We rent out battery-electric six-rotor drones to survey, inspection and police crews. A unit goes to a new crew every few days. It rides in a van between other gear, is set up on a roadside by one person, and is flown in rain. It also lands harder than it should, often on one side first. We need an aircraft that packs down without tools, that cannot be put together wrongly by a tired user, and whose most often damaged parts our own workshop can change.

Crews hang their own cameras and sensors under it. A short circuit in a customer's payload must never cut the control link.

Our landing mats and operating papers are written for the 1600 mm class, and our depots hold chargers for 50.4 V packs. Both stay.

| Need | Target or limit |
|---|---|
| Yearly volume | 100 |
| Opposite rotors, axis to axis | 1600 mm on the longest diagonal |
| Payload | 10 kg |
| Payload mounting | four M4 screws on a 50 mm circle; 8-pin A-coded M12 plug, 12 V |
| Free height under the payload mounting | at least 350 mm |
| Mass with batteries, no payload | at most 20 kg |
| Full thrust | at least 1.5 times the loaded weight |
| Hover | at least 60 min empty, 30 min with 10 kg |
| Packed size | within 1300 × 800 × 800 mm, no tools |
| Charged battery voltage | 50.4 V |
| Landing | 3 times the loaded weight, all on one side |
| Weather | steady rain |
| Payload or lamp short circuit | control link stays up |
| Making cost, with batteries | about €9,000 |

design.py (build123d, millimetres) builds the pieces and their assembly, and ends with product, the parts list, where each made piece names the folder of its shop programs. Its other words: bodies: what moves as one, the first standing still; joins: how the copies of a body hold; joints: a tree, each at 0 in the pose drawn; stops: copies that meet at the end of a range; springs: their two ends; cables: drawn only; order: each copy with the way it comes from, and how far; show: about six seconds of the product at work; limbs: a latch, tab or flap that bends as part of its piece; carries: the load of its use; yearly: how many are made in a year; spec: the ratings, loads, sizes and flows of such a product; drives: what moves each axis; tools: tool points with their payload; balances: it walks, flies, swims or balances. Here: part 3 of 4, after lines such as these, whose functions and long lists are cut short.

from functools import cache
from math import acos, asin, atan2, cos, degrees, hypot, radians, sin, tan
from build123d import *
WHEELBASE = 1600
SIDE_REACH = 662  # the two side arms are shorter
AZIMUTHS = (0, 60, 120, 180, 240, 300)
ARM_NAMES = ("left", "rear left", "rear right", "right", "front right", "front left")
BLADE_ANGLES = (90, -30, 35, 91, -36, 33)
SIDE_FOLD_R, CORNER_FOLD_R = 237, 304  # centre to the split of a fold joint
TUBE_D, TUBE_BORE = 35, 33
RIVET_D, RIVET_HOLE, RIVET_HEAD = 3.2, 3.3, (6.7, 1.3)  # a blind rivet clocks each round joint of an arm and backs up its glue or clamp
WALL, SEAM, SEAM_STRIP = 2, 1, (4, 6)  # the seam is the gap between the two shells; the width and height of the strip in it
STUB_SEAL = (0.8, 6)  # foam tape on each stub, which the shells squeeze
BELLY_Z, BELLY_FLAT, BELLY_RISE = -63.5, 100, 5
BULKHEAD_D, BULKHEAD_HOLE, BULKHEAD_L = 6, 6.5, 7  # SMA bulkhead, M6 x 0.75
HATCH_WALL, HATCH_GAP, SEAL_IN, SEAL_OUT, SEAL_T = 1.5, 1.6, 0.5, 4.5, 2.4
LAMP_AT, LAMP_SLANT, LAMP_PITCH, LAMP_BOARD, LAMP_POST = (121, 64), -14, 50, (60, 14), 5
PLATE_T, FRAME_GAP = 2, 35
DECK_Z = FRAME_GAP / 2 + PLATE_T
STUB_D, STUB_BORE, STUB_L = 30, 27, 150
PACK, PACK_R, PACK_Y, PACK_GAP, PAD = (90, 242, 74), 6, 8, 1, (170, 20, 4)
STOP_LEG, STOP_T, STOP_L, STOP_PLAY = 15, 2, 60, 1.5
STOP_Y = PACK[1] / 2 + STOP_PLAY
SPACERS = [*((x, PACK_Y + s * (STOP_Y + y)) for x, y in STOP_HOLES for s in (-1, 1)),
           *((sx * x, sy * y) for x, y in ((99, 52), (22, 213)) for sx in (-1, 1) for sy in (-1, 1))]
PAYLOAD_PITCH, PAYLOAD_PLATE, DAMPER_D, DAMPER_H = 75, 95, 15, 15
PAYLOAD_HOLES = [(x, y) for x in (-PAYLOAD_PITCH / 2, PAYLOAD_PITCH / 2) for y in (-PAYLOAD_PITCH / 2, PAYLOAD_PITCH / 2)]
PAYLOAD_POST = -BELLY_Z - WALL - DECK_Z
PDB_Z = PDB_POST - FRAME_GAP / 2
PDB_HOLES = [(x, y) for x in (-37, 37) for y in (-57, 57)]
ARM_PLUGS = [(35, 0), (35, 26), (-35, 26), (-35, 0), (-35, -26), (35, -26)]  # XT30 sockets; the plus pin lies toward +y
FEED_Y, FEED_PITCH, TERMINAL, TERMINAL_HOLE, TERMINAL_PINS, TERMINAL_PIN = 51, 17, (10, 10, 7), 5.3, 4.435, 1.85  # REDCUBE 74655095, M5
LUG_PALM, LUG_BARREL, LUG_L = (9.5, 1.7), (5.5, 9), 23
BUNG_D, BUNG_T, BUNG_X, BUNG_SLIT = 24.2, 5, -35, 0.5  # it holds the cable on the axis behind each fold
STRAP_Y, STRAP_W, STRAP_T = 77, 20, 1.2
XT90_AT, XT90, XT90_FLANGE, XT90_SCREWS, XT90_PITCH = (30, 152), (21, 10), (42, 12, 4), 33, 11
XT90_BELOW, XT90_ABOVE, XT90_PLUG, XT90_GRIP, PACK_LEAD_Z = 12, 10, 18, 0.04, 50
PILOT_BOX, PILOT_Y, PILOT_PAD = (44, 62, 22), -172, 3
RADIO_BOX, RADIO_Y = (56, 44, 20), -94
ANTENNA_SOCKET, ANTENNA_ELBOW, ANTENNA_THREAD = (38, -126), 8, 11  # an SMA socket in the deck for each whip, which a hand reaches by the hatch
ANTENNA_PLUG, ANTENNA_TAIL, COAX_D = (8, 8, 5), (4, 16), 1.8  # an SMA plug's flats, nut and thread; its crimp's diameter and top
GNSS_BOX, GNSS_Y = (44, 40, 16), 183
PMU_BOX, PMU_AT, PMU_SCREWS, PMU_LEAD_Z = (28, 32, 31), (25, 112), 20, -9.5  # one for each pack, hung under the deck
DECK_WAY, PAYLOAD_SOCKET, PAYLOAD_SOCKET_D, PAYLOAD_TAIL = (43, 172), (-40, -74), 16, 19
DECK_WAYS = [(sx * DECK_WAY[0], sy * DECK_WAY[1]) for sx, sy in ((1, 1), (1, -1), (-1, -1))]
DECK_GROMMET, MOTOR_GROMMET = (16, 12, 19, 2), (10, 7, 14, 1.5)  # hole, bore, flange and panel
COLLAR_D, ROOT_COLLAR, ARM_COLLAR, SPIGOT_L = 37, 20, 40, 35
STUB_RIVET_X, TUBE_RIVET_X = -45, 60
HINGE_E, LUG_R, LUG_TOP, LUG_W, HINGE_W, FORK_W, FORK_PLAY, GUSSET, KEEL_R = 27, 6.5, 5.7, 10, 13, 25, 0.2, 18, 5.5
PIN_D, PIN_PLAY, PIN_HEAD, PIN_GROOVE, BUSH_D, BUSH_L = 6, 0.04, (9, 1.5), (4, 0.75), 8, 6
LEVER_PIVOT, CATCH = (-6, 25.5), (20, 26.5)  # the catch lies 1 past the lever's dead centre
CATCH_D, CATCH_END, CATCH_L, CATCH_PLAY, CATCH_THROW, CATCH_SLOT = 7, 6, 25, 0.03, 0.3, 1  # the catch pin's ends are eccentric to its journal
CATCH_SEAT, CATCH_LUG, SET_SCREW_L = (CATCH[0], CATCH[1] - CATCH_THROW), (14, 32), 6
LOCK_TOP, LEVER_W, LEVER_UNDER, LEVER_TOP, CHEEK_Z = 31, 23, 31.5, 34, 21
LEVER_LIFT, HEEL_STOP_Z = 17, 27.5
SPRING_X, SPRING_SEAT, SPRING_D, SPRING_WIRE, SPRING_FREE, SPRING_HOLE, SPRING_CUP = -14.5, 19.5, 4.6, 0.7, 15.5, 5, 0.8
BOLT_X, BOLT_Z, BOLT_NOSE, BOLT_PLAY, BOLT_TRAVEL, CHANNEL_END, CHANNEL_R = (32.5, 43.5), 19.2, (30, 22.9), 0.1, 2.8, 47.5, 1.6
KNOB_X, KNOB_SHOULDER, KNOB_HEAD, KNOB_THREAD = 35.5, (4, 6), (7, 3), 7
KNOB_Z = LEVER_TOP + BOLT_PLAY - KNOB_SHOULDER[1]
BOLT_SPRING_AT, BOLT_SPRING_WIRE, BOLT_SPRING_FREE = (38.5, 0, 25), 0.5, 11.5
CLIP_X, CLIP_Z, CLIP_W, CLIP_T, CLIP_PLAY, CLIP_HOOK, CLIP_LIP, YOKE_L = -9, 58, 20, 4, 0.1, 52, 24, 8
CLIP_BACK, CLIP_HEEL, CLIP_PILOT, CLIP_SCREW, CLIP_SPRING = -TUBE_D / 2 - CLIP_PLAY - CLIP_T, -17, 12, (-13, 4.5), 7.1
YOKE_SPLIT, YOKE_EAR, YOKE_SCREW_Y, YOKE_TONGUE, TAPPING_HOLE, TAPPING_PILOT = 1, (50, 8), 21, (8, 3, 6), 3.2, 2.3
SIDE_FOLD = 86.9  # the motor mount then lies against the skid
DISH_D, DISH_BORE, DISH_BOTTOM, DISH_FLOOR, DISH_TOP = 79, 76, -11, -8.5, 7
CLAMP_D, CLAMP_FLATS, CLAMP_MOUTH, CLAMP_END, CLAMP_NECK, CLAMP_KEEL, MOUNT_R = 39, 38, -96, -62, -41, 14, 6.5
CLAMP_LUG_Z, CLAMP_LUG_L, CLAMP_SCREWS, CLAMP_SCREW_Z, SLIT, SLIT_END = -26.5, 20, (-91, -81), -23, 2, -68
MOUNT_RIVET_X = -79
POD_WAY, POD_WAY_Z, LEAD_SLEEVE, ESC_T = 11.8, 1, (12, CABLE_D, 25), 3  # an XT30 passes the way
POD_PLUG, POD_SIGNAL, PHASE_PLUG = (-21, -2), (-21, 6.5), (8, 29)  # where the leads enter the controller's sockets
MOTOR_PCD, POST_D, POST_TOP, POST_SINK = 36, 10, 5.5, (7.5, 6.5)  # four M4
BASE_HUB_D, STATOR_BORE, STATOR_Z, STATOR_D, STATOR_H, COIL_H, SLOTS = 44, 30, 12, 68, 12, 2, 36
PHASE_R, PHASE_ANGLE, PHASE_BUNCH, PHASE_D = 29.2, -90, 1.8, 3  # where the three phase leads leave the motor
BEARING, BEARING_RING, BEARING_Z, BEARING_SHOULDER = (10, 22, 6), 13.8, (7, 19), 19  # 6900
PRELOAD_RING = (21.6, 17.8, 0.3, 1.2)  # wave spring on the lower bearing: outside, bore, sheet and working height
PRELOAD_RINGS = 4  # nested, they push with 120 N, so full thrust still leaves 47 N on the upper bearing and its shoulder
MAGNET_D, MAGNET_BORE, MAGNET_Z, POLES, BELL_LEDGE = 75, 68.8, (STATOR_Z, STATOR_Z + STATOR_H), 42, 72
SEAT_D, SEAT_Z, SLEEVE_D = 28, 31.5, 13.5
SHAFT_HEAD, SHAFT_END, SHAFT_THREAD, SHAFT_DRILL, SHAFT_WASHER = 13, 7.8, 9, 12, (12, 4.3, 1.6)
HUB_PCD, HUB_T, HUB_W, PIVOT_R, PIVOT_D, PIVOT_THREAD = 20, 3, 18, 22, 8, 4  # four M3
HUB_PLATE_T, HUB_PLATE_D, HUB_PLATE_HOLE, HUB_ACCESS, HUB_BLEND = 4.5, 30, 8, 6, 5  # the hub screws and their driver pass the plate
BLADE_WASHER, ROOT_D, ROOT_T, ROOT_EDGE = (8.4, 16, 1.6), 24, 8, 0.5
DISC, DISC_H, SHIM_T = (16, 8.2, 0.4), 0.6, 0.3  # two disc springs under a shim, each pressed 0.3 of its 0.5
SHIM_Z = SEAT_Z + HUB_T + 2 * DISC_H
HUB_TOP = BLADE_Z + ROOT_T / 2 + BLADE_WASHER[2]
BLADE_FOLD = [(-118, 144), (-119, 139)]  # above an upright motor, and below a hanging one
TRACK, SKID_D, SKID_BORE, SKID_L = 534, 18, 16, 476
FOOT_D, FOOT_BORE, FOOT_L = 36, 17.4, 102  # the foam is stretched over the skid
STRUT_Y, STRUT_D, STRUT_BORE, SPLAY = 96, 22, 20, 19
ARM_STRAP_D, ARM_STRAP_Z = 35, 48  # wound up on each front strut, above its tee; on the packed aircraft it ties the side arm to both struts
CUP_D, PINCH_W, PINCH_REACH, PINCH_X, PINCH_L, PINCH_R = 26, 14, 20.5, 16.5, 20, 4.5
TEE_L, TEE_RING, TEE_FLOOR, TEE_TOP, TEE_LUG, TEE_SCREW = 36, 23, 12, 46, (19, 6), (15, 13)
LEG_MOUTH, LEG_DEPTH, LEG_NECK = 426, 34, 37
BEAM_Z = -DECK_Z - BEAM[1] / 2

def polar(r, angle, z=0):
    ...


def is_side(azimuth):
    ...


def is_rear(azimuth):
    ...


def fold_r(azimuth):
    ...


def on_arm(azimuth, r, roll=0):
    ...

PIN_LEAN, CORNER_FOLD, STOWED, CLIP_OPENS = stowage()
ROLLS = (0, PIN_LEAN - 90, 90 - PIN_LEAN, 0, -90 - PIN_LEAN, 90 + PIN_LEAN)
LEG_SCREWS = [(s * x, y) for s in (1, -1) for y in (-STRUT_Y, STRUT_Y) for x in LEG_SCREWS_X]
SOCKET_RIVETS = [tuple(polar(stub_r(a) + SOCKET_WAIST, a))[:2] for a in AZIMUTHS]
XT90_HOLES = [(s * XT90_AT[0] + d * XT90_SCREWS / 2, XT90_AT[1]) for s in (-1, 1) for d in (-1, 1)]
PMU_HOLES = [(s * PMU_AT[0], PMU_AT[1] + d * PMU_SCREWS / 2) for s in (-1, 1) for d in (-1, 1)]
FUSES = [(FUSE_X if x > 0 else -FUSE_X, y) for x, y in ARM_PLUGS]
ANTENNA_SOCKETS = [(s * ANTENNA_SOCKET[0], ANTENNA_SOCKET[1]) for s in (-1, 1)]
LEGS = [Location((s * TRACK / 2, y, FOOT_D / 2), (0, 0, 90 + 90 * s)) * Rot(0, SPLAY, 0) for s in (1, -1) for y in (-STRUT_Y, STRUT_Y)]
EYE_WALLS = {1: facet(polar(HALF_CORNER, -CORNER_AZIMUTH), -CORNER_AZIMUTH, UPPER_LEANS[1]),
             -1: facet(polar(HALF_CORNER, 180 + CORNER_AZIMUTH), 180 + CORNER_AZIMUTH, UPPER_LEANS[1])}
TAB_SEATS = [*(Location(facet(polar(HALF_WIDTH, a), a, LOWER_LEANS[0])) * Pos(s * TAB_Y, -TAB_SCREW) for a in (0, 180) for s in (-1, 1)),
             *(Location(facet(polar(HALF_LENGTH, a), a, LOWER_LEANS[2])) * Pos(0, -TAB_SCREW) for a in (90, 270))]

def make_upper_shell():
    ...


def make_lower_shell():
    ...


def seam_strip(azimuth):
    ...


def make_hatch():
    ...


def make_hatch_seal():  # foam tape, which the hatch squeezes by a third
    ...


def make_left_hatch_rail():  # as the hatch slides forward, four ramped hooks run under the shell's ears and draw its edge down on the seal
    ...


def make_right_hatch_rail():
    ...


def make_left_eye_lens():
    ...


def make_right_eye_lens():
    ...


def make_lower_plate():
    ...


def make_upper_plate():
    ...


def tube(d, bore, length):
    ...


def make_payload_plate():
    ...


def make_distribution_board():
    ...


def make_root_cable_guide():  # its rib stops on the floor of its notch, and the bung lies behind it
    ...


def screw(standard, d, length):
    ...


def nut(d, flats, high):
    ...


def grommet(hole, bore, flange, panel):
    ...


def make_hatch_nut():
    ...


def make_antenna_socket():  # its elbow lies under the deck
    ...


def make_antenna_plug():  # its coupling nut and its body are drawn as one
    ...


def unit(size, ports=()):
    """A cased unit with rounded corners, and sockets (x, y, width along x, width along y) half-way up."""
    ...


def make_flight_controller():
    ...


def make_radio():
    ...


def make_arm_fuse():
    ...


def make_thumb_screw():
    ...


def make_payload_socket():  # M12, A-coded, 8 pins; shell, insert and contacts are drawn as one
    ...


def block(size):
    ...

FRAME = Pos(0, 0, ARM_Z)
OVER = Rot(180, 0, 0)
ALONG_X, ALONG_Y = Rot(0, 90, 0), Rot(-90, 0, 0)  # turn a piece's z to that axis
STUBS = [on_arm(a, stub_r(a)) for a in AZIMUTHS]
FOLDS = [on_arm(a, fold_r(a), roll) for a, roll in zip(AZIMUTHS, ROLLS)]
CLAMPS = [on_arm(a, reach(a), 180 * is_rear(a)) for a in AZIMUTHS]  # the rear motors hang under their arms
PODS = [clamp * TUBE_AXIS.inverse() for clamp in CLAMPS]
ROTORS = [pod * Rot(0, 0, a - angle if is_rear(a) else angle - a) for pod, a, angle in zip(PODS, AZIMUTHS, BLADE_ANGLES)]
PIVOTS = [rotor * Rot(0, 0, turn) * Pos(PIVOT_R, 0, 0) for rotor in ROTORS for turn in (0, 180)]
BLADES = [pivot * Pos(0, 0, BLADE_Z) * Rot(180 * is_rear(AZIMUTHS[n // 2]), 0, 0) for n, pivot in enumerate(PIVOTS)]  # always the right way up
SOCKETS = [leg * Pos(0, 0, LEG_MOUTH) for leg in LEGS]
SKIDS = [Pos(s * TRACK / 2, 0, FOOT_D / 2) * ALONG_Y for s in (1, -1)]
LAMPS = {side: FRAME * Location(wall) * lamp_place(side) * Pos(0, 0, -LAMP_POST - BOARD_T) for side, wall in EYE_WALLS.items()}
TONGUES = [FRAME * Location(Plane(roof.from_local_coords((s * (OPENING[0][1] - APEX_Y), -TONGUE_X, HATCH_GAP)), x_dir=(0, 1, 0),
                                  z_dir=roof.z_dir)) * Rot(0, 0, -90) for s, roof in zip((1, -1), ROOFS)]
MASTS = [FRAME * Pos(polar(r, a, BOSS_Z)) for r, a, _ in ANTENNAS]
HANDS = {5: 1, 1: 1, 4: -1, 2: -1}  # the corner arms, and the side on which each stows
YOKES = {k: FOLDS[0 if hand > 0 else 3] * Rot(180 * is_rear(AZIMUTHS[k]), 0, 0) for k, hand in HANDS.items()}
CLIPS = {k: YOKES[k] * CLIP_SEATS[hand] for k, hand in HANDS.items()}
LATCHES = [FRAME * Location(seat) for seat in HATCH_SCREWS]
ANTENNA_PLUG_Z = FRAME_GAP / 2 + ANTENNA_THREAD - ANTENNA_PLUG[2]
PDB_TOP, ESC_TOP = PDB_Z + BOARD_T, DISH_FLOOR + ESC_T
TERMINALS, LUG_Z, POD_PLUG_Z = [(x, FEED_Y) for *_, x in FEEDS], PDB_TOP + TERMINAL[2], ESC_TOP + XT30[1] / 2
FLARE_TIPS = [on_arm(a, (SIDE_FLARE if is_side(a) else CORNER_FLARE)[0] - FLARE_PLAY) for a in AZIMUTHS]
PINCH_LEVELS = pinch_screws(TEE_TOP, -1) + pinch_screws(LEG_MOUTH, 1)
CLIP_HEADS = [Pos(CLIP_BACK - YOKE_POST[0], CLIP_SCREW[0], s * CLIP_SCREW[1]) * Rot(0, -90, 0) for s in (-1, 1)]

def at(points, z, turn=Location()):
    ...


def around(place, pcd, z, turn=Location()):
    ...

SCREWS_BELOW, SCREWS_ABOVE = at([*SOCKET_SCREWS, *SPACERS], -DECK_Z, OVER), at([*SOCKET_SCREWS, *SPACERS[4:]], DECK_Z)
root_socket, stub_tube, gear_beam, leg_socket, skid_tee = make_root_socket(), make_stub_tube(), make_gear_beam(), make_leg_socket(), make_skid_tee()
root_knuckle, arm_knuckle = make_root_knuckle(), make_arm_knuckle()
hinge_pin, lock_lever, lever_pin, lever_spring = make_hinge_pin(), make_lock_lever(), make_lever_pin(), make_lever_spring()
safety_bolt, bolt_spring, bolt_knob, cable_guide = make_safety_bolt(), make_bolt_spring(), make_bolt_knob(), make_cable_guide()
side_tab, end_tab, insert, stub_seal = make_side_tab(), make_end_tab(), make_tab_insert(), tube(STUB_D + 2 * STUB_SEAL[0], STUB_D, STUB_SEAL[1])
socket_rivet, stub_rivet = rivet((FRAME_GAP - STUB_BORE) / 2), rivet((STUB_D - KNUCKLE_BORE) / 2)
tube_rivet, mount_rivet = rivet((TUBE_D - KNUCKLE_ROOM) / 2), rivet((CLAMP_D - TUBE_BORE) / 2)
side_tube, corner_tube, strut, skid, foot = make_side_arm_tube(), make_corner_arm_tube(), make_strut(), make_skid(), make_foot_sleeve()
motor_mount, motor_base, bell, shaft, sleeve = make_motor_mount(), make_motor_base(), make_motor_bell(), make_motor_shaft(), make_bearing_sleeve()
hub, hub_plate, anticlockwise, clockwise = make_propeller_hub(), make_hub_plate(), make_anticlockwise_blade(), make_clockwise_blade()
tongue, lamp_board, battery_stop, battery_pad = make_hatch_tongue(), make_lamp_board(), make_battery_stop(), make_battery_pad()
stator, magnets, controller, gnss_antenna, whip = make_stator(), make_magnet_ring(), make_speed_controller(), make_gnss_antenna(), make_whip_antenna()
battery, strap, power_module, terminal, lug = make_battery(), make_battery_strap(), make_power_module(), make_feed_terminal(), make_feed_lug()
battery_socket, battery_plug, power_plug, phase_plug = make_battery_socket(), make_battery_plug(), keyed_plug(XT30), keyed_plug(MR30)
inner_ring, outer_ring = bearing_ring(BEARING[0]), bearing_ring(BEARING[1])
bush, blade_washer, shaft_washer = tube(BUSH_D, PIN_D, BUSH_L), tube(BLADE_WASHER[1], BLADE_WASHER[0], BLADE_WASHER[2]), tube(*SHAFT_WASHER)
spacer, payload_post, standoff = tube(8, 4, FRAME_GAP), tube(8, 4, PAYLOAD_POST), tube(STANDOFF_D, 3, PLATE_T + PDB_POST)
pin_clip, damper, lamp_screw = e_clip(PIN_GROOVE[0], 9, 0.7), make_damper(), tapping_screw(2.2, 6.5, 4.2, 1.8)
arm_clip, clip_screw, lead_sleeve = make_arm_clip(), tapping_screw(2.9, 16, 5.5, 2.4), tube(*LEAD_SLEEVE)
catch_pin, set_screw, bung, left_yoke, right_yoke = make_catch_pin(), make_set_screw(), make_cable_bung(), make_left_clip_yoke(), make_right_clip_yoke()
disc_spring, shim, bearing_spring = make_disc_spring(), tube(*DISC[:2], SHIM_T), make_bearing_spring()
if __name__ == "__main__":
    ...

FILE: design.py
    deck_grommet, motor_grommet, bulkhead_nut = grommet(*DECK_GROMMET), grommet(*MOTOR_GROMMET), nut(BULKHEAD_D, 10, 3)
    root_guide, end_strip, left_strip, right_strip = make_root_cable_guide(), seam_strip(90), seam_strip(-30), seam_strip(210)
    arm_fuse, antenna_socket, antenna_plug = make_arm_fuse(), make_antenna_socket(), make_antenna_plug()
    thumb_screw, hatch_washer, hatch_nut = make_thumb_screw(), tube(9, 4.3, HATCH_GAP), make_hatch_nut()
    arm_strap = tube(ARM_STRAP_D, STRUT_D, STRAP_W)
    button_4x6, button_4x8, button_4x10, button_4x12 = (screw("ISO7380", 4, length) for length in (6, 8, 10, 12))
    cap_3x8, cap_3x12, cap_3x14 = (screw("ISO4762", 3, length) for length in (8, 12, 14))
    button_3x6, button_5x8, cap_4x12, cap_4x16 = screw("ISO7380", 3, 6), screw("ISO7380", 5, 8), screw("ISO4762", 4, 12), screw("ISO4762", 4, 16)
    assembly = Compound(children=[
        FRAME * Pos(0, 0, -DECK_Z) * make_lower_plate(),  # Lower plate-1
        FRAME * Pos(0, 0, FRAME_GAP / 2) * make_upper_plate(),  # Upper plate-1
        *[place * root_socket for place in STUBS],  # Root socket
        *[place * Rot(roll, 0, 0) * ALONG_X * stub_tube for place, roll in zip(STUBS, ROLLS)],  # Stub tube
        *[place * socket_rivet for place in at(SOCKET_RIVETS, FRAME_GAP / 2)],  # Socket rivet
        *[place * Pos(-STUB_SEAL[1], 0, 0) * ALONG_X * stub_seal for place in FLARE_TIPS],  # Stub seal
        *[place * spacer for place in at(SPACERS, -FRAME_GAP / 2)],  # Frame spacer
        *[place * button_4x10 for place in SCREWS_BELOW + SCREWS_ABOVE + at(PAYLOAD_HOLES, -FRAME_GAP / 2)],  # Frame screw
        *[FRAME * Location((0, PACK_Y, DECK_Z), (0, 0, turn)) * Pos(0, STOP_Y) * battery_stop for turn in (0, 180)],  # Battery stop
        *[place * button_4x12 for place in at(SPACERS[:4], DECK_Z + STOP_T)],  # Stop screw
        *[place * gear_beam for place in at([(0, -STRUT_Y), (0, STRUT_Y)], BEAM_Z)],  # Gear beam
        *[place * deck_grommet for place in at([PAYLOAD_SOCKET], -DECK_Z) + at(DECK_WAYS, FRAME_GAP / 2)],  # Deck grommet
        FRAME * Pos(0, 0, PDB_Z) * make_distribution_board(),  # Distribution board-1
        *[place * standoff for place in at(PDB_HOLES, -DECK_Z)],  # Board standoff
        *[place * button_3x6 for place in at(PDB_HOLES, PDB_TOP)],  # Board screw
        *[place * power_plug for place in at(ARM_PLUGS, PDB_TOP)],  # Power plug
        *[place * arm_fuse for place in at(FUSES, PDB_TOP)],  # Arm fuse
        *[place * terminal for place in at(TERMINALS, PDB_TOP)],  # Feed terminal
        *[place * lug for place in at(TERMINALS, LUG_Z)],  # Feed lug
        *[place * button_5x8 for place in at(TERMINALS, LUG_Z + LUG_PALM[1])],  # Lug screw
        *[place * battery_socket for place in at([(s * XT90_AT[0], XT90_AT[1]) for s in (-1, 1)], DECK_Z)],  # Battery socket
        *[place * button_3x6 for place in at(XT90_HOLES, DECK_Z)],  # Socket screw
        *[place * battery_plug for place in at([(s * XT90_AT[0], XT90_AT[1]) for s in (-1, 1)], DECK_Z + XT90_ABOVE)],  # Battery plug
        *[place * battery_pad for place in at([(0, -STRAP_Y), (0, STRAP_Y)], DECK_Z)],  # Battery pad
        *[place * battery for place in at([(s * (PACK[0] + PACK_GAP) / 2, PACK_Y) for s in (-1, 1)], DECK_Z + PAD[2])],  # Battery
        *[place * strap for place in at([(0, -STRAP_Y), (0, STRAP_Y)], DECK_Z)],  # Battery strap
        FRAME * Pos(0, PILOT_Y, DECK_Z) * block((PILOT_BOX[0] - 4, PILOT_BOX[1] - 4, PILOT_PAD)),  # Damping pad-1
        FRAME * Pos(0, PILOT_Y, DECK_Z + PILOT_PAD) * make_flight_controller(),  # Flight controller-1
        FRAME * Pos(0, RADIO_Y, -FRAME_GAP / 2) * make_radio(),  # Radio-1

        FRAME * Pos(0, GNSS_Y, DECK_Z) * unit(GNSS_BOX),  # Satellite receiver-1
        *[place * power_module for place in at([(s * PMU_AT[0], PMU_AT[1]) for s in (-1, 1)], FRAME_GAP / 2, OVER)],  # Power module
        *[place * button_3x6 for place in at(PMU_HOLES, DECK_Z)],  # Module screw
        FRAME * make_upper_shell(),  # Upper shell-1
        FRAME * make_lower_shell(),  # Lower shell-1
        *[FRAME * Rot(0, 0, turn) * end_strip for turn in (0, 180)],  # End seam strip
        *[FRAME * Rot(0, 0, turn) * left_strip for turn in (0, 180)],  # Left seam strip
        *[FRAME * Rot(0, 0, turn) * right_strip for turn in (0, 180)],  # Right seam strip
        *[FRAME * seat * side_tab for seat in TAB_SEATS[:4]],  # Side tab
        *[FRAME * seat * end_tab for seat in TAB_SEATS[4:]],  # End tab
        *[FRAME * seat * Pos(0, 0, -WALL) * insert for seat in TAB_SEATS],  # Tab insert
        *[FRAME * seat * button_3x6 for seat in TAB_SEATS],  # Seam screw
        FRAME * make_hatch(),  # Hatch-1
        FRAME * make_hatch_seal(),  # Hatch seal-1
        *[place * tongue for place in TONGUES],  # Hatch tongue
        FRAME * make_left_hatch_rail(),  # Left hatch rail-1
        FRAME * make_right_hatch_rail(),  # Right hatch rail-1
        *[latch * Pos(0, 0, HATCH_GAP + HATCH_WALL) * thumb_screw for latch in LATCHES],  # Hatch screw
        *[latch * hatch_washer for latch in LATCHES],  # Hatch washer
        *[latch * Pos(0, 0, -WALL) * OVER * hatch_nut for latch in LATCHES],  # Hatch nut
        FRAME * Location(EYE_WALLS[1]) * make_left_eye_lens(),  # Left eye lens-1
        FRAME * Location(EYE_WALLS[-1]) * make_right_eye_lens(),  # Right eye lens-1
        *[place * lamp_board for place in LAMPS.values()],  # Lamp board
        *[place * Pos(s * LAMP_PITCH / 2, 0, 0) * OVER * lamp_screw for place in LAMPS.values() for s in (-1, 1)],  # Lamp screw
        *[place * gnss_antenna for place in MASTS[:2]],  # Satellite antenna
        *[place * whip for place in MASTS[2:]],  # Radio antenna
        *[place * bulkhead_nut for place in [mast * Pos(0, 0, -WALL) * OVER for mast in MASTS] + at(ANTENNA_SOCKETS, DECK_Z)],  # Antenna nut
        *[place * antenna_socket for place in at(ANTENNA_SOCKETS, FRAME_GAP / 2)],  # Antenna socket
        *[place * antenna_plug for place in at(ANTENNA_SOCKETS, ANTENNA_PLUG_Z)],  # Antenna plug
        *[place * payload_post for place in at(PAYLOAD_HOLES, BELLY_Z + WALL)],  # Payload post
        *[place * damper for place in at(PAYLOAD_HOLES, BELLY_Z)],  # Payload damper
        FRAME * Pos(0, 0, BELLY_Z - DAMPER_H - PLATE_T) * make_payload_plate(),  # Payload plate-1
        *[place * button_4x6 for place in at(PAYLOAD_HOLES, BELLY_Z - DAMPER_H - PLATE_T, OVER)],  # Payload screw
        FRAME * Pos(*PAYLOAD_SOCKET, BELLY_Z) * make_payload_socket(),  # Payload socket-1
        FRAME * Pos(*PAYLOAD_SOCKET, BELLY_Z + WALL) * nut(PAYLOAD_SOCKET_D, 19, 3),  # Payload socket nut-1
        *[place * leg_socket for place in SOCKETS],  # Leg socket
        *[place * cap_4x16 for place in at(LEG_SCREWS, -FRAME_GAP / 2)],  # Leg screw
        *[leg * Pos(0, 0, TEE_FLOOR) * strut for leg in LEGS],  # Strut
        *[leg * Pos(0, 0, ARM_STRAP_Z) * arm_strap for leg in LEGS[::2]],  # Side arm strap
        *[leg * skid_tee for leg in LEGS],  # Skid tee
        *[leg * Pos(PINCH_X, PINCH_W / 2, z) * ALONG_Y * cap_3x14 for leg in LEGS for z in PINCH_LEVELS],  # Pinch screw
        *[leg * Pos(TEE_SCREW[0], s * TEE_SCREW[1], TEE_LUG[1]) * cap_3x12 for leg in LEGS for s in (-1, 1)],  # Tee screw
        *[place * Pos(0, 0, -SKID_L / 2) * skid for place in SKIDS],  # Skid
        *[place * Pos(0, 0, z) * foot for place in SKIDS for z in (-SKID_L / 2, SKID_L / 2 - FOOT_L)],  # Foot sleeve
        *[YOKES[k] * left_yoke for k, hand in HANDS.items() if hand > 0],  # Left clip yoke
        *[YOKES[k] * right_yoke for k, hand in HANDS.items() if hand < 0],  # Right clip yoke
        *[YOKES[k] * Pos(-ROOT_COLLAR - YOKE_L / 2, hand * YOKE_SCREW_Y, YOKE_EAR[1]) * clip_screw for k, hand in HANDS.items()],  # Yoke screw
        *[place * arm_clip for place in CLIPS.values()],  # Arm clip
        *[place * head * clip_screw for place in CLIPS.values() for head in CLIP_HEADS],  # Clip screw
        *[fold * root_knuckle for fold in FOLDS],  # Root knuckle
        *[fold * Pos(STUB_RIVET_X, 0, STUB_D / 2) * stub_rivet for fold in FOLDS],  # Stub rivet
        *[fold * Pos(0, y, -HINGE_E) * ALONG_Y * bush for fold in FOLDS for y in (-HINGE_W / 2, HINGE_W / 2 - BUSH_L)],  # Hinge bush
        *[on_arm(a, fold_r(a) + BUNG_X) * ALONG_X * bung for a in AZIMUTHS],  # Cable bung
        *[fold * root_guide for fold in FOLDS],  # Root cable guide
        *[fold * Pos(0, -FORK_W / 2, -HINGE_E) * ALONG_Y * hinge_pin for fold in FOLDS],  # Hinge pin
        *[fold * Pos(0, FORK_W / 2 + 0.125, -HINGE_E) * ALONG_Y * pin_clip for fold in FOLDS],  # Pin clip
        *[fold * lock_lever for fold in FOLDS],  # Lock lever
        *[fold * Pos(LEVER_PIVOT[0], -LEVER_W / 2, LEVER_PIVOT[1]) * ALONG_Y * lever_pin for fold in FOLDS],  # Lever pin
        *[fold * Pos(LEVER_PIVOT[0], LEVER_W / 2 + 0.125, LEVER_PIVOT[1]) * ALONG_Y * pin_clip for fold in FOLDS],  # Lever clip
        *[fold * Pos(SPRING_X, 0, SPRING_SEAT) * lever_spring for fold in FOLDS],  # Lever spring
        *[fold * safety_bolt for fold in FOLDS],  # Safety bolt
        *[fold * Pos(BOLT_SPRING_AT) * ALONG_X * bolt_spring for fold in FOLDS],  # Bolt spring
        *[fold * Pos(KNOB_X, 0, KNOB_Z) * bolt_knob for fold in FOLDS],  # Bolt knob
        *[fold * arm_knuckle for fold in FOLDS],  # Arm knuckle
        *[fold * cable_guide for fold in FOLDS],  # Cable guide
        *[fold * Pos(TUBE_RIVET_X, 0, TUBE_D / 2) * tube_rivet for fold in FOLDS],  # Tube rivet
        *[fold * Pos(CATCH_SEAT[0], 0, CATCH_SEAT[1]) * ALONG_Y * catch_pin for fold in FOLDS],  # Catch pin
        *[fold * Pos(CATCH_SEAT[0] + (CATCH_D - CATCH_PLAY) / 2 + SET_SCREW_L, 0, CATCH_SEAT[1]) * ALONG_X * set_screw for fold in FOLDS],  # Catch screw
        *[fold * Pos(ARM_COLLAR, 0, 0) * ALONG_X * side_tube for fold, a in zip(FOLDS, AZIMUTHS) if is_side(a)],  # Side arm tube
        *[fold * Pos(ARM_COLLAR, 0, 0) * ALONG_X * corner_tube for fold, a in zip(FOLDS, AZIMUTHS) if not is_side(a)],  # Corner arm tube
        *[pod * motor_mount for pod in PODS],  # Motor mount
        *[clamp * Pos(x, CLAMP_KEEL / 2, CLAMP_SCREW_Z) * ALONG_Y * cap_3x14 for clamp in CLAMPS for x in CLAMP_SCREWS],  # Clamp screw
        *[clamp * Pos(MOUNT_RIVET_X, 0, CLAMP_D / 2) * mount_rivet for clamp in CLAMPS],  # Mount rivet
        *[pod * Pos(0, 0, DISH_FLOOR) * controller for pod in PODS],  # Speed controller
        *[pod * Pos(*POD_PLUG, POD_PLUG_Z) * ALONG_X * power_plug for pod in PODS],  # Pod plug
        *[pod * Pos(*PHASE_PLUG, POD_PLUG_Z) * ALONG_X.inverse() * phase_plug for pod in PODS],  # Phase plug
        *[pod * motor_base for pod in PODS],  # Motor base
        *[pod * Pos(polar(PHASE_R, PHASE_ANGLE, POST_TOP)) * motor_grommet for pod in PODS],  # Motor grommet
        *[clamp * Pos(CLAMP_END, 0, POD_WAY_Z) * ALONG_X * lead_sleeve for clamp in CLAMPS],  # Lead sleeve
        *[place * cap_4x16 for pod in PODS for place in around(pod, MOTOR_PCD, DISH_BOTTOM + POST_SINK[1], OVER)],  # Motor screw
        *[pod * Pos(0, 0, STATOR_Z) * stator for pod in PODS],  # Stator
        *[pod * Pos(0, 0, z) * outer_ring for pod in PODS for z in BEARING_Z],  # Bearing outer ring
        *[pod * Pos(0, 0, BEARING_Z[0] + BEARING[2] + n * PRELOAD_RING[2]) * bearing_spring for pod in PODS for n in range(PRELOAD_RINGS)],  # Bearing spring
        *[rotor * Pos(0, 0, z) * inner_ring for rotor in ROTORS for z in BEARING_Z],  # Bearing inner ring
        *[rotor * Pos(0, 0, BEARING_Z[0] + BEARING[2]) * sleeve for rotor in ROTORS],  # Bearing sleeve
        *[rotor * bell for rotor in ROTORS],  # Motor bell
        *[rotor * Pos(0, 0, MAGNET_Z[0]) * magnets for rotor in ROTORS],  # Magnet ring
        *[rotor * shaft for rotor in ROTORS],  # Motor shaft
        *[rotor * Pos(0, 0, BEARING_Z[0] - SHAFT_WASHER[2]) * shaft_washer for rotor in ROTORS],  # Shaft washer
        *[rotor * Pos(0, 0, BEARING_Z[0] - SHAFT_WASHER[2]) * OVER * button_4x8 for rotor in ROTORS],  # Shaft screw
        *[rotor * Pos(0, 0, SEAT_Z) * hub for rotor in ROTORS],  # Propeller hub
        *[place * cap_3x8 for rotor in ROTORS for place in around(rotor, HUB_PCD, SEAT_Z + HUB_T)],  # Hub screw
        *[pivot * place * disc_spring for pivot in PIVOTS for place in (Pos(0, 0, SEAT_Z + HUB_T), Pos(0, 0, SHIM_Z) * OVER)],  # Disc spring
        *[pivot * Pos(0, 0, SHIM_Z) * shim for pivot in PIVOTS],  # Spring shim
        *[pivot * Pos(0, 0, z) * blade_washer for pivot in PIVOTS for z in (SHIM_Z + SHIM_T, HUB_TOP - BLADE_WASHER[2])],  # Blade washer
        *[place * anticlockwise for n, place in enumerate(BLADES) if n // 2 % 2 == 0],  # Anticlockwise blade
        *[place * clockwise for n, place in enumerate(BLADES) if n // 2 % 2 == 1],  # Clockwise blade
        *[rotor * Pos(0, 0, HUB_TOP) * hub_plate for rotor in ROTORS],  # Hub plate
        *[pivot * Pos(0, 0, HUB_TOP + HUB_PLATE_T) * cap_4x12 for pivot in PIVOTS],  # Pivot screw
    ])


# ---- The product
BLACK, BODY, CARBON = "#1c1c1f anodised aluminium", "#303035 paint", "#28282c plastic"
X, Y, Z = Vector(1, 0, 0), Vector(0, 1, 0), Vector(0, 0, 1)


def point(place, *local):
    return [round(v, 3) for v in (place * Pos(*local)).position]


def heading(place, way):
    return [round(v, 5) for v in ((place * Pos(way)).position - place.position).normalized()]


def one(name, k):
    return f"{name}-{k + 1}"


def some(name, k, each):
    return [one(name, k * each + n) for n in range(each)]


def tube_of(k):
    return one("Side arm tube", k // 3) if is_side(AZIMUTHS[k]) else one("Corner arm tube", k - 1 - k // 3)


def blades_of(k):
    return some("Clockwise blade" if k % 2 else "Anticlockwise blade", k // 2, 2)


def made(name, material, finish, **more):
    return {name: {"folder": name.lower().replace(" ", "_"), "material": material, "finish": finish, **more}}


def bought(name, sold_as, material=None, finish=None, grams=None, **more):
    return {name: {"bought": sold_as, **{key: value for key, value in (("material", material), ("finish", finish), ("grams", grams)) if value}, **more}}


def thread(male, d, pitch, start, end, x=0, y=0):
    return {"male": male, "d": d, "pitch": pitch, "from": [x, y, start], "to": [x, y, end]}


def carbon_tube(name, d, bore, length, holes=""):
    return bought(name, f"carbon fibre tube {d} x {bore}, roll-wrapped, outside ground to h11, {length:g} long{holes}", "carbon fibre", CARBON,
                  round(1.55e-3 * 0.785 * (d * d - bore * bore) * length))


TOP_RPM, TOP_THRUST = 4250, 76  # of one rotor; without payload it hovers at 2600 rpm and 31 A in all, for about 70 minutes
MOTOR_KIT = "brushless outrunner motor kit 6812, 110 KV, 36 slots, 42 poles, 48 V 1200 W"
LONG_RIVET, SHORT_RIVET = "dome-head blind rivet ISO 15977, 3.2 x 8, aluminium", "dome-head blind rivet ISO 15983, 3.2 x 6, stainless"  # stainless in carbon
SEAM_RUBBER = "self-adhesive EPDM angle profile 4 x 6 x 1, cut to length"
PIECES = {
    **made("Upper shell", "ABS", BODY), **made("Lower shell", "ABS", BODY), **made("Hatch", "ABS", BODY), **made("Hatch tongue", "PA12", "black plastic"),
    **made("Side tab", "PA12", "black plastic"), **made("End tab", "PA12", "black plastic"), **made("Cable guide", "PA12", "black plastic"),
    **made("Root cable guide", "PA12", "black plastic"), **made("Left hatch rail", "PA12", "black plastic"), **made("Right hatch rail", "PA12", "black plastic"),
    **made("Left eye lens", "PETG", "#d42a14 plastic"), **made("Right eye lens", "PETG", "#d42a14 plastic"),
    **made("Lamp board", "FR4", "green"), **made("Distribution board", "FR4", "green"),
    **made("Lower plate", "aluminium 6061-T6", BLACK), **made("Upper plate", "aluminium 6061-T6", BLACK), **made("Payload plate", "aluminium 6061-T6", BLACK),
    **made("Root socket", "aluminium 6061-T6", BLACK), **made("Stub tube", "aluminium 6061-T6", "aluminium"),
    **made("Gear beam", "aluminium 6061-T6", "aluminium"),
    **made("Battery stop", "aluminium 6061-T6", "aluminium"), **made("Battery pad", "rubber EPDM", "black rubber"),
    **made("Root knuckle", "aluminium 7075-T6", BLACK), **made("Arm knuckle", "aluminium 7075-T6", BLACK), **made("Lock lever", "aluminium 7075-T6", BLACK),
    **made("Hinge pin", "alloy steel 42CrMo4", "nickel"), **made("Catch pin", "alloy steel 42CrMo4", "nickel"),
    **made("Lever pin", "alloy steel 42CrMo4", "nickel"), **made("Safety bolt", "aluminium 7075-T6", BLACK),
    **made("Bolt spring", "stainless steel 304", "stainless steel"),
    **made("Lever spring", "stainless steel 304", "stainless steel"), **made("Cable bung", "rubber EPDM", "black rubber"),
    **made("Left clip yoke", "PA12", "#242428 plastic"), **made("Right clip yoke", "PA12", "#242428 plastic"), **made("Arm clip", "PA6-GF30", "#242428 plastic"),
    **made("Motor mount", "aluminium 6061-T6", BLACK), **made("Motor base", "aluminium 6061-T6", BLACK), **made("Motor bell", "aluminium 7075-T6", BLACK),
    **made("Motor shaft", "stainless steel 303", "stainless steel"), **made("Bearing sleeve", "aluminium 6061-T6", "aluminium"),
    **made("Propeller hub", "aluminium 7075-T6", BLACK), **made("Hub plate", "aluminium 7075-T6", BLACK),
    **made("Anticlockwise blade", "PA6-GF30", "#66656c plastic"), **made("Clockwise blade", "PA6-GF30", "#66656c plastic"),
    **made("Leg socket", "aluminium 6061-T6", BLACK), **made("Skid tee", "aluminium 6061-T6", BLACK), **made("Foot sleeve", "foam", "#424247 rubber"),
    **carbon_tube("Side arm tube", TUBE_D, TUBE_BORE, SIDE_REACH + CLAMP_END - SIDE_FOLD_R - ARM_COLLAR, f", with two {RIVET_HOLE} holes"),
    **carbon_tube("Corner arm tube", TUBE_D, TUBE_BORE, WHEELBASE / 2 + CLAMP_END - CORNER_FOLD_R - ARM_COLLAR, f", with three {RIVET_HOLE} holes"),
    **carbon_tube("Strut", STRUT_D, STRUT_BORE, LEG_MOUTH + LEG_DEPTH - TEE_FLOOR), **carbon_tube("Skid", SKID_D, SKID_BORE, SKID_L),
    **bought("Stator", MOTOR_KIT, "copper on silicon steel", "copper", 150),
    **bought("Magnet ring", MOTOR_KIT, "steel ring with neodymium magnets", "nickel", 62),
    **bought("Bearing outer ring", "BEARING 6900"), **bought("Bearing inner ring", "BEARING 6900"),
    **bought("Speed controller", "sensorless FOC speed controller 12S, 60 V 40 A, round, potted", "FR4 on aluminium", "green", 42),
    **bought("Battery", "lithium battery pack 12S 44.4 V 20 Ah, semi-solid, with handle, fuse, protection board and thermistor", "lithium cells",
             "#30507a plastic", 3400),
    **bought("Battery strap", "hook-and-loop strap 20 x 600", "fabric", "black", 11, flexible=True),  # drawn as a closed loop, without its buckle
    **bought("Side arm strap", "hook-and-loop cable tie 20 x 500, with slit end, yellow", "fabric", "yellow plastic", 9, flexible=True),  # drawn wound up
    **bought("Battery socket", "XT90E-M panel connector 90 A", "PA6", "yellow plastic", 12,
             threads=[thread(False, 3, 0.5, -PLATE_T, -PLATE_T - XT90_FLANGE[2], s * XT90_SCREWS / 2) for s in (-1, 1)]),
    **bought("Battery plug", "XT90-S anti-spark plug 90 A", "PA6", "yellow plastic", 9),
    # each of the next three is a mated pair, drawn as one piece
    **bought("Power plug", "XT30UPB board connector with its plug, 30 A", "PA6", "yellow plastic", 2.5),
    **bought("Pod plug", "XT30PW angled board connector with its plug, 30 A", "PA6", "yellow plastic", 2.5),
    **bought("Phase plug", "MR30PW three-pole angled board connector with its plug, 30 A", "PA6", "yellow plastic", 3.5),
    **bought("Arm fuse", "mini blade fuse 30 A 58 V, soldered in", "PA6", "green plastic", 0.6),
    **bought("Feed terminal", "REDCUBE 74655095 board terminal M5, 85 A", "brass", "tin", 5, threads=[thread(False, 5, 0.8, 0, TERMINAL[2])]),
    **bought("Feed lug", "tinned copper tube lug for 10 AWG, M5", "copper", "tin", 2.2),
    **bought("Flight controller", "flight controller 5 V 3 W, two supply inputs, three inertial sensors, two barometers, compass", "aluminium",
             "black anodised", 75),
    **bought("Damping pad", "self-adhesive damping foam pad 40 x 58 x 3", "foam", "grey", 2),
    **bought("Radio", "2.4 GHz data and video radio, air unit, serial and Ethernet ports, 12 V 8 W", "aluminium", "black anodised", 74),
    **bought("Satellite receiver", "dual-antenna RTK satellite receiver 5 V 1 W", "ABS", "black plastic", 35),
    **bought("Power module", "in-line power module 60 V 90 A, with Hall current sensor, voltage sensing and 5 V 3 A output", "aluminium", "black anodised", 45,
             threads=[thread(False, 3, 0.5, 0, 6, y=s * PMU_SCREWS / 2) for s in (-1, 1)]),
    # an antenna unscrews from its bulkhead socket; the two are drawn as one
    **bought("Satellite antenna", "helical GNSS antenna with bulkhead mount", "ABS", "#303035 plastic", 20,
             threads=[thread(True, BULKHEAD_D, 0.75, 0, -BULKHEAD_L)]),
    **bought("Radio antenna", "2.4 GHz stub antenna with bulkhead mount", "ABS", "#55555a plastic", 9,
             threads=[thread(True, BULKHEAD_D, 0.75, 0, -BULKHEAD_L)]),
    **bought("Antenna nut", "ISO4035 M6x0.75"),
    **bought("Antenna socket", "angled SMA bulkhead socket, on a coaxial lead with an MMCX plug", "brass", "brass", 5,
             threads=[thread(True, BULKHEAD_D, 0.75, 0, ANTENNA_THREAD)]),
    **bought("Antenna plug", "SMA crimp plug, on the lead of a radio antenna's bulkhead", "brass", "brass", 2.8,
             threads=[thread(False, BULKHEAD_D, 0.75, 0, ANTENNA_PLUG[2])]),
    **bought("Payload socket nut", "panel nut M16 x 1.5", "brass", "nickel", 2.8, threads=[thread(False, PAYLOAD_SOCKET_D, 1.5, 0, 3)]),
    **bought("Payload socket", "sealed M12 panel socket, A-coded, 8 pins, 30 V 2 A", "brass", "nickel", 21,
             threads=[thread(True, PAYLOAD_SOCKET_D, 1.5, 0, 15)]),
    **bought("Deck grommet", "rubber grommet for a 16 mm hole, 16 x 12, 2 mm panel", "rubber", "black rubber", 1.4, flexible=True),
    **bought("Motor grommet", "rubber grommet for a 10 mm hole, 10 x 7, 1.5 mm panel", "rubber", "black rubber", 0.7, flexible=True),
    **bought("Lead sleeve", "silicone tube 12 x 7, 25 long, slit", "silicone", "black rubber", 2.2),
    **bought("Stub seal", "self-adhesive EPDM foam tape 6 x 0.8", "foam", "black", 0.1), **bought("Tab insert", "INSERT M3x4"),
    **bought("End seam strip", SEAM_RUBBER, "rubber EPDM", "black rubber", 3.1), **bought("Left seam strip", SEAM_RUBBER, "rubber EPDM", "black rubber", 2.6),
    **bought("Right seam strip", SEAM_RUBBER, "rubber EPDM", "black rubber", 2.6),
    **bought("Socket rivet", LONG_RIVET, "aluminium", "aluminium", 0.41, set=True), **bought("Stub rivet", LONG_RIVET, "aluminium", "aluminium", 0.41, set=True),
    **bought("Tube rivet", SHORT_RIVET, "stainless steel 304", "blackened steel", 0.7, set=True),
    **bought("Mount rivet", SHORT_RIVET, "stainless steel 304", "blackened steel", 0.7, set=True),
    **bought("Hatch washer", "nylon washer M4, 4.3 x 9 x 1.6", "PA6", "black plastic", 0.1),
    **bought("Hatch seal", "self-adhesive EPDM foam tape 4 x 2.4", "foam", "black", 1.5),
    **bought("Hatch screw", "knurled thumb screw M4 x 10, with collar, head 16 x 9.5", "stainless steel 303", "blackened steel", 8.5,
             threads=[thread(True, 4, 0.7, 0, -10)]),
    **bought("Hatch nut", "sealed self-locking dome nut plate M4, for bonding", "stainless steel 304", "stainless steel", 2.5,
             threads=[thread(False, 4, 0.7, 0, 6.5)]),
    **bought("Frame spacer", f"aluminium round spacer M4 x {FRAME_GAP}, threaded, outside 8", "aluminium", "plain aluminium", 3.8,
             threads=[thread(False, 4, 0.7, 0, FRAME_GAP)]),
    **bought("Payload post", f"aluminium round spacer M4 x {PAYLOAD_POST:g}, threaded, outside 8", "aluminium", "plain aluminium", 4.5,
             threads=[thread(False, 4, 0.7, 0, PAYLOAD_POST)]),
    **bought("Board standoff", "STANDOFF M3x8"),
    **bought("Payload damper", "fail-safe vibration mount 15 x 15 M4, stud 10 mm and tapped hole", "steel and rubber", "black rubber", 7.6,
             threads=[thread(True, 4, 0.7, 0, 10), thread(False, 4, 0.7, -DAMPER_H, 4.5 - DAMPER_H)]),
    **bought("Hinge bush", "wrapped composite bush 6 x 8 x 6", "steel, bronze and ptfe", "bronze", 1), **bought("Pin clip", "DIN6799 4"),
    **bought("Lever clip", "DIN6799 4"), **bought("Catch screw", "ISO4026 M3x6"),
    **bought("Bolt knob", "shoulder screw 4 x 6, M3, 12.9", "alloy steel 12.9", "blackened steel", 1.7, threads=[thread(True, 3, 0.5, -1.5, -KNOB_THREAD)]),
    **bought("Blade washer", "ptfe washer M8, 8.4 x 16 x 1.6", "ptfe", "black plastic", 0.5),
    **bought("Disc spring", "disc spring DIN 2093 C, 16 x 8.2 x 0.4, 154 N", "spring steel", "blackened steel", 0.47, flexible=True),
    **bought("Spring shim", "shim washer 8.2 x 16 x 0.3, stainless", "stainless steel 304", "stainless steel", 0.35),
    **bought("Bearing spring", "wave spring washer for bearing 608 or 6900, 21.6 x 17.8 x 0.3, 30 N", "spring steel", "steel", 0.28, flexible=True),
    **bought("Shaft washer", "large thick washer DIN7349 M4, 12 x 1.6, zinc steel", "zinc steel", "zinc steel", 1.2),
    **bought("Frame screw", "ISO7380 M4x10"), **bought("Stop screw", "ISO7380 M4x12"), **bought("Payload screw", "ISO7380 M4x6"),
    **bought("Shaft screw", "ISO7380 M4x8"), **bought("Leg screw", "ISO4762 M4x16"), **bought("Lug screw", "ISO7380 M5x8"),
    **bought("Module screw", "ISO7380 M3x6"),
    **bought("Board screw", "ISO7380 M3x6"), **bought("Socket screw", "ISO7380 M3x6"), **bought("Lamp screw", "TAPPING 2.2x6.5"),
    **{name: {"bought": size, "finish": "blackened steel"} for name, size in (
        ("Motor screw", "ISO4762 M4x16"), ("Clip screw", "TAPPING 2.9x16"), ("Pinch screw", "ISO4762 M3x14"), ("Tee screw", "ISO4762 M3x12"),
        ("Clamp screw", "ISO4762 M3x14"), ("Hub screw", "ISO4762 M3x8"), ("Pivot screw", "ISO4762 M4x12"), ("Seam screw", "ISO7380 M3x6"),
        ("Yoke screw", "TAPPING 2.9x16"))},
}

TABS, HALVES = [*some("Side tab", 0, 4), *some("End tab", 0, 2)], [*some("Left clip yoke", 0, 2), *some("Right clip yoke", 0, 2)]
ON_BOARD = [*some("Power plug", 0, 6), *some("Arm fuse", 0, 6), *some("Feed terminal", 0, 4)]
STRIPS, RAILS = [copy for hand in ("End", "Left", "Right") for copy in some(f"{hand} seam strip", 0, 2)], ["Left hatch rail-1", "Right hatch rail-1"]
BODIES, JOINTS, STOPS, SPRINGS, DRIVES, LIMBS = {"frame": ["Lower plate-1"]}, [], [], [], [], []
JOINS = [  # every machine screw but the hatch's goes in with removable thread-locker, which is not listed as glue
    *([copy, "Upper shell-1", "glue"] for copy in ("Hatch seal-1", *some("Hatch nut", 0, 2), *some("Hatch washer", 0, 2), "Left eye lens-1", "Right eye lens-1")),
    *(join for n, tab in enumerate(TABS) for join in ([tab, "Upper shell-1", "glue"], [one("Tab insert", n), tab, "press"])),
    *([strip, "Lower shell-1", "glue"] for strip in STRIPS), *([rail, "Hatch-1", "glue"] for rail in RAILS),
    *([yoke, one("Stub tube", 3 * (n // 2)), "clamp"] for n, yoke in enumerate(HALVES)),
    # the electronic units stand on double-sided tape, which peels off to change them
    ["Damping pad-1", "Upper plate-1", "glue"], ["Flight controller-1", "Damping pad-1", "glue"], ["Radio-1", "Lower plate-1", "glue"],
    ["Satellite receiver-1", "Upper plate-1", "glue"],
    *([one("Deck grommet", n), "Upper plate-1" if n else "Lower plate-1", "snap"] for n in range(4)),
    *([copy, "Lower plate-1", "glue"] for copy in some("Gear beam", 0, 2)), *([copy, "Lower plate-1", "press"] for copy in some("Board standoff", 0, 4)),
    *([copy, "Hatch-1", "glue"] for copy in some("Hatch tongue", 0, 2)), *([copy, "Upper plate-1", "glue"] for copy in some("Battery pad", 0, 2)),
    *([copy, "Distribution board-1", "solder"] for copy in ON_BOARD),
    *([one("Battery plug", n), one("Battery socket", n), "press"] for n in range(2)),  # its sprung contacts hold it, and a hand pulls it
    *([strap, pack, "tie"] for strap in some("Battery strap", 0, 2) for pack in some("Battery", 0, 2)),
    *([one("Side arm strap", n), one("Strut", 2 * n), "tie"] for n in range(2)),
    *(join for n in range(4) for join in ([one("Leg socket", n), one("Strut", n), "clamp"], [one("Skid tee", n), one("Strut", n), "clamp"],
                                          [one("Skid tee", n), one("Skid", n // 2), "clamp"], [one("Foot sleeve", n), one("Skid", n // 2), "press"])),
]

for k, (name, azimuth, fold, pod) in enumerate(zip(ARM_NAMES, AZIMUTHS, FOLDS, PODS)):
    arm, rotor, lever, bolt = f"{name} arm", f"{name} rotor", f"{name} lock", f"{name} safety bolt"
    BODIES[arm] = [*(one(piece, k) for piece in ("Arm knuckle", "Cable guide", "Catch pin", "Catch screw", "Tube rivet", "Mount rivet", "Motor mount",
                                                 "Speed controller", "Pod plug", "Phase plug", "Motor base", "Motor grommet", "Lead sleeve", "Stator")),
                   tube_of(k), *some("Clamp screw", k, 2), *some("Motor screw", k, 4), *some("Bearing outer ring", k, 2),
                   *some("Bearing spring", k, PRELOAD_RINGS)]
    BODIES[rotor] = [*(one(piece, k) for piece in ("Motor bell", "Magnet ring", "Motor shaft", "Bearing sleeve", "Shaft washer", "Shaft screw", "Propeller hub",
                                                   "Hub plate")),
                     *some("Bearing inner ring", k, 2), *some("Hub screw", k, 4), *some("Disc spring", k, 4), *some("Spring shim", k, 2),
                     *some("Blade washer", k, 4), *some("Pivot screw", k, 2)]
    BODIES[lever], BODIES[bolt] = [one("Lock lever", k), one("Bolt spring", k)], [one("Safety bolt", k), one("Bolt knob", k)]
    JOINS += [*([one(piece, k), one(seat, k), how] for piece, seat, how in (
                  ("Stub tube", "Root socket", "glue"), ("Root knuckle", "Stub tube", "glue"), ("Stub seal", "Stub tube", "glue"),
                  ("Cable bung", "Root knuckle", "press"), ("Cable guide", "Arm knuckle", "glue"), ("Pin clip", "Hinge pin", "snap"),
                  ("Lever clip", "Lever pin", "snap"), ("Lead sleeve", "Motor mount", "press"),
                  ("Root cable guide", "Root knuckle", "glue"),  # by silicone, so that it can be drawn to change the cable
                  ("Speed controller", "Motor mount", "glue"),  # by heat-conducting tape
                  ("Pod plug", "Speed controller", "solder"), ("Phase plug", "Speed controller", "solder"),
                  ("Stator", "Motor base", "glue"), ("Motor grommet", "Motor base", "snap"), ("Magnet ring", "Motor bell", "glue"),
                  ("Motor shaft", "Motor bell", "press"))),
              [one("Arm knuckle", k), tube_of(k), "glue"], [one("Motor mount", k), tube_of(k), "clamp"],
              *([copy, one("Root knuckle", k), "press"] for copy in some("Hinge bush", k, 2)),
              [one("Bearing outer ring", 2 * k + 1), one("Motor base", k), "glue"]]
    ready, folded, rest = {bolt: BOLT_TRAVEL, lever: LEVER_LIFT}, SIDE_FOLD, [one("Motor mount", k), one("Skid", k // 3)]
    if not is_side(azimuth):  # a corner arm folds with its blades in line with it, and springs its clip open
        jaw, clip = f"{name} clip jaw", one("Arm clip", list(CLIPS).index(k))
        LIMBS.append({"name": jaw, "of": clip, "box": [[2 * CLIP_BACK, 1, -CLIP_W], [2 * CLIP_LIP, TUBE_D, CLIP_W]],
                      "at": point(CLIPS[k], CLIP_BACK + CLIP_T / 2, 1, 0), "axis": heading(CLIPS[k], Z), "range": [0, CLIP_SPRING]})
        ready, folded, rest = ready | {rotor: (azimuth - BLADE_ANGLES[k]) % 180, jaw: CLIP_SPRING}, round(CORNER_FOLD, 2), [tube_of(k), clip]
    JOINTS += [  # lever and catch pin hold an arm open; folded, a corner arm lies in its clip and a side arm hangs by the skid
        {"name": f"{name} fold", "type": "hinge", "on": "frame", "moves": arm, "at": point(fold, 0, 0, -HINGE_E), "axis": heading(fold, Y),
         "range": [0, folded], "after": ready, "holds_by": [one("Lock lever", k), one("Catch pin", k)]},
        {"name": lever, "type": "hinge", "on": "frame", "moves": lever, "at": point(fold, LEVER_PIVOT[0], 0, LEVER_PIVOT[1]), "axis": heading(fold, -Y),
         "range": [0, LEVER_LIFT], "after": {bolt: BOLT_TRAVEL}},
        {"name": bolt, "type": "slide", "on": lever, "moves": bolt, "at": point(fold, *BOLT_SPRING_AT), "axis": heading(fold, X), "range": [0, BOLT_TRAVEL]},
        {"name": rotor, "type": "hinge", "on": arm, "moves": rotor, "at": point(pod, 0, 0, BEARING_Z[1]), "axis": heading(BLADES[2 * k], Z)}]
    STOPS += [{"joint": f"{name} fold", "at": 0, "between": [one("Arm knuckle", k), one("Root knuckle", k)]},
              {"joint": f"{name} fold", "at": folded, "between": rest},
              {"joint": lever, "at": 0, "between": [one("Lock lever", k), tube_of(k)]},
              {"joint": lever, "at": LEVER_LIFT, "between": [one("Lock lever", k), one("Root knuckle", k)]},
              *({"joint": bolt, "at": end, "between": [one("Bolt knob", k), one("Lock lever", k)]} for end in (0, BOLT_TRAVEL))]
    SPRINGS += [{"copy": one("Lever spring", k), "from": ["frame", point(fold, SPRING_X, 0, SPRING_SEAT)],
                 "to": [lever, point(fold, SPRING_X, 0, LEVER_UNDER + SPRING_CUP)]},
                {"copy": one("Bolt spring", k), "from": [lever, point(fold, CHANNEL_END, *BOLT_SPRING_AT[1:])], "to": [bolt, point(fold, *BOLT_SPRING_AT)]}]
    DRIVES.append({"joint": rotor, "by": [one("Stator", k), one("Magnet ring", k)], "rated": 1.4, "peak": 2.2, "speed": 6 * TOP_RPM, "brake": False})
    for n, copy in enumerate(blades_of(k)):  # the disc springs press a blade between its two washers; in flight, its spin pulls it straight
        BODIES[f"{name} blade {n + 1}"] = [copy]
        JOINTS.append({"name": f"{name} blade {n + 1}", "type": "hinge", "on": rotor, "moves": f"{name} blade {n + 1}", "at": point(BLADES[2 * k + n], 0, 0, 0),
                       "axis": heading(BLADES[2 * k], -Z if k % 2 else Z), "range": list(BLADE_FOLD[is_rear(azimuth)]),
                       "holds_by": [one("Blade washer", 4 * k + 2 * n), copy]})


def put(copies, place, way, travel, **more):
    return {"put": [copies] if isinstance(copies, str) else copies, "from": heading(place, way), "travel": travel, **more}


def led(copies, place, *moves):
    return {"put": [copies], "path": [[round(v * move.length, 2) for v in heading(place, move)] for move in moves]}


def root_steps(k):
    stub, fold, bushes = STUBS[k], FOLDS[k], some("Hinge bush", k, 2)
    return [
        {"group": f"root knuckle {k + 1}", "steps": [{"put": [one("Root knuckle", k)]}, put(bushes[0], fold, -Y, 20), put(bushes[1], fold, Y, 20)]},
        {"group": f"root {k + 1}", "steps": [
            {"put": [one("Root socket", k)]}, put(one("Stub tube", k), stub, X, 60), put(one("Socket rivet", k), stub, Z, 15),
            {"put": [one("Stub seal", k)], "in_place": "wound"}, put(f"@root knuckle {k + 1}", fold, X, 45), put(one("Stub rivet", k), fold, Z, 15)]},
        put(f"@root {k + 1}", FRAME, Z, 40)]


def arm_steps(k):
    fold, clamp, pod, rotor = FOLDS[k], CLAMPS[k], PODS[k], ROTORS[k]
    outer, inner, washers = some("Bearing outer ring", k, 2), some("Bearing inner ring", k, 2), some("Blade washer", k, 4)
    discs = some("Disc spring", k, 4)
    return [
        # the finished bell is balanced to G6.3, by putty in the hollows of its fan
        {"group": f"bell {k + 1}", "steps": [{"put": [one("Motor bell", k)]}, put(one("Magnet ring", k), pod, -Z, 20), put(one("Motor shaft", k), pod, Z, 30)]},
        {"group": f"motor {k + 1}", "steps": [
            {"put": [one("Motor base", k)]}, put(one("Motor grommet", k), pod, -Z, 10),
            *(put(spring, pod, -Z, 15) for spring in some("Bearing spring", k, PRELOAD_RINGS)[::-1]),
            put([outer[0], inner[0]], pod, -Z, 15), put(one("Bearing sleeve", k), pod, Z, 20), put([outer[1], inner[1]], pod, Z, 15),
            put(one("Stator", k), pod, Z, 20), put(f"@bell {k + 1}", pod, Z, 30), put(one("Shaft washer", k), pod, -Z, 10),
            put(one("Shaft screw", k), pod, -Z, 15)]},
        {"group": f"controller {k + 1}", "steps": [{"put": [one("Speed controller", k)]}, put([one("Pod plug", k), one("Phase plug", k)], pod, Z, 15)]},
        {"group": f"arm knuckle {k + 1}", "steps": [
            {"put": [one("Arm knuckle", k)]}, put(one("Cable guide", k), fold, X, 85), put(one("Catch pin", k), fold, Y, 30),
            put(one("Catch screw", k), fold, X, 12)]},
        # two blades are paired by their static moment; the finished propeller is balanced to G6.3 (3.7 g mm) on a mandrel in its pilot hole,
        # by sanding the face of the heavier one, and from then on goes on and comes off as a unit
        {"group": f"propeller {k + 1}", "steps": [
            {"put": [one("Propeller hub", k)]}, put(discs[::2], rotor, Z, 20), put(discs[1::2], rotor, Z, 20), put(some("Spring shim", k, 2), rotor, Z, 20),
            put(washers[::2], rotor, Z, 20), put(blades_of(k), rotor, Z, 30), put(washers[1::2], rotor, Z, 15), put(one("Hub plate", k), rotor, Z, 15),
            put(some("Pivot screw", k, 2), rotor, Z, 20)]},
        {"group": f"arm {k + 1}", "steps": [
            {"put": [one("Motor mount", k)]}, put(one("Lead sleeve", k), clamp, -X, 65), put(f"@controller {k + 1}", pod, Z, 35),
            put(f"@motor {k + 1}", pod, Z, 25), put(some("Motor screw", k, 4), pod, -Z, 30),
            put(tube_of(k), clamp, -X, 45), put(some("Clamp screw", k, 2), clamp, Y, 35), put(one("Mount rivet", k), clamp, Z, 15),
            put(f"@arm knuckle {k + 1}", clamp, -X, 45), put(one("Tube rivet", k), fold, Z, 15),
            put(f"@propeller {k + 1}", rotor, Z, 15), put(some("Hub screw", k, 4), rotor, Z, 35)]},
        put(one("Cable bung", k), fold, X, 50), put(one("Root cable guide", k), fold, X, 45), put(f"@arm {k + 1}", fold, X, 30),
        put(one("Hinge pin", k), fold, -Y, 35),
        put(one("Pin clip", k), fold, -X, 12), put(one("Lever spring", k), fold, Z, 20), put(one("Safety bolt", k), fold, X, 10),
        put(one("Bolt spring", k), fold, X, 12), put(one("Lock lever", k), fold, Z, 25), put(one("Lever pin", k), fold, -Y, 32),
        put(one("Lever clip", k), fold, -X, 10), put(one("Bolt knob", k), fold, Z, 20)]


def yoke_steps(n):
    steps, pair = [], list(enumerate(HANDS))[2 * n:2 * n + 2]
    for m, k in pair:
        steps += [{"group": f"yoke {m + 1}",
                   "steps": [{"put": [HALVES[m]]}, put(one("Arm clip", m), CLIPS[k], X, 10), put(some("Clip screw", m, 2), CLIPS[k], -X, 21)]},
                  put(f"@yoke {m + 1}", YOKES[k], Z, 40)]
    return steps + [put(one("Yoke screw", m), YOKES[k], Z, 30) for m, k in pair]


def gear_steps(n):
    leg, legs = LEGS[2 * n], (2 * n, 2 * n + 1)
    return [{"group": f"gear {n + 1}", "steps": [
        {"put": [one("Skid", n)]}, put(one("Skid tee", 2 * n), FRAME, -Y, 170), put(one("Skid tee", 2 * n + 1), FRAME, Y, 170),
        put(some("Tee screw", n, 4), leg, Z, 60),
        put(one("Foot sleeve", 2 * n), FRAME, -Y, 110), put(one("Foot sleeve", 2 * n + 1), FRAME, Y, 110), put(some("Strut", n, 2), leg, Z, 45),
        put([copy for m in legs for copy in some("Pinch screw", m, 4)[:2]], leg, Y, 25)]},
        put(f"@gear {n + 1}", leg, -Z, 45), put([copy for m in legs for copy in some("Pinch screw", m, 4)[2:]], leg, Y, 25),
        {"put": [one("Side arm strap", n)], "in_place": "wound"}]


UNDER, ABOVE = len(SCREWS_BELOW), len(SCREWS_BELOW + SCREWS_ABOVE)
FRAME_SCREWS = some("Frame screw", 0, ABOVE + len(PAYLOAD_HOLES))
ORDER = [
    {"put": ["Lower plate-1"]}, put(some("Board standoff", 0, 4), FRAME, -Z, 15), put("Deck grommet-1", FRAME, Z, 10),
    *(step for k in range(len(AZIMUTHS)) for step in root_steps(k)),
    put(some("Frame spacer", 0, len(SPACERS)), FRAME, Z, 40), put(FRAME_SCREWS[:UNDER], FRAME, -Z, 20), put(some("Gear beam", 0, 2), FRAME, -Z, 20),
    put(some("Payload post", 0, 4), FRAME, -Z, 30), put(FRAME_SCREWS[ABOVE:], FRAME, Z, 50),
    {"group": "board", "steps": [{"put": ["Distribution board-1"]}, put(ON_BOARD, FRAME, Z, 15)]},
    put("Radio-1", FRAME, Z, 40), put("@board", FRAME, Z, 40), put(some("Board screw", 0, 4), FRAME, Z, 40),
    # the battery sockets, the power modules and the ring lugs are soldered and crimped to their leads on the bench
    {"group": "deck", "steps": [{"put": ["Upper plate-1"]}, put(some("Deck grommet", 0, 4)[1:], FRAME, Z, 10), put(some("Battery socket", 0, 2), FRAME, -Z, 20),
                                put(some("Power module", 0, 2), FRAME, -Z, 20), put([*some("Socket screw", 0, 4), *some("Module screw", 0, 4)], FRAME, Z, 25),
                                put(some("Antenna socket", 0, 2), FRAME, -Z, 20), put(some("Antenna nut", 2, 2), FRAME, Z, 15)]},
    put("@deck", FRAME, Z, 40), put(FRAME_SCREWS[UNDER:ABOVE], FRAME, Z, 30),  # the antenna sockets' leads are plugged to the radio through its window
    *(led(lug, FRAME, 5 * Z, -10 * Y, 30 * Z) for lug in some("Feed lug", 0, 4)), put(some("Lug screw", 0, 4), FRAME, Z, 40),
    put(some("Battery stop", 0, 2), FRAME, Z, 20), put(some("Stop screw", 0, 4), FRAME, Z, 35), put([*some("Battery pad", 0, 2), "Damping pad-1"], FRAME, Z, 25),
    put(["Flight controller-1", "Satellite receiver-1"], FRAME, Z, 30),
    {"group": "belly", "steps": [{"put": ["Lower shell-1"]}, put("Payload socket-1", FRAME, -Z, 20), put("Payload socket nut-1", FRAME, Z, 70),
                                 put(STRIPS, FRAME, Z, 10)]},
    put("@belly", FRAME, -Z, 70),
    put(some("Payload damper", 0, 4), FRAME, -Z, 20), put("Payload plate-1", FRAME, -Z, 20), put(some("Payload screw", 0, 4), FRAME, -Z, 15),
    put(some("Leg socket", 0, 2), FRAME, X, 90), put(some("Leg socket", 1, 2), FRAME, -X, 90), put(some("Leg screw", 0, 8), FRAME, Z, 70),
    *({"group": f"eye {n + 1}", "steps": [{"put": [lens]}, put(one("Lamp board", n), lamp, -Z, 10), put(some("Lamp screw", n, 2), lamp, -Z, 12)]}
      for n, (lens, lamp) in enumerate(zip(("Left eye lens-1", "Right eye lens-1"), LAMPS.values()))),
    *({"group": f"tab {n + 1}", "steps": [{"put": [tab]}, put(one("Tab insert", n), FRAME * seat, Z, 10)]} for n, (tab, seat) in enumerate(zip(TABS, TAB_SEATS))),
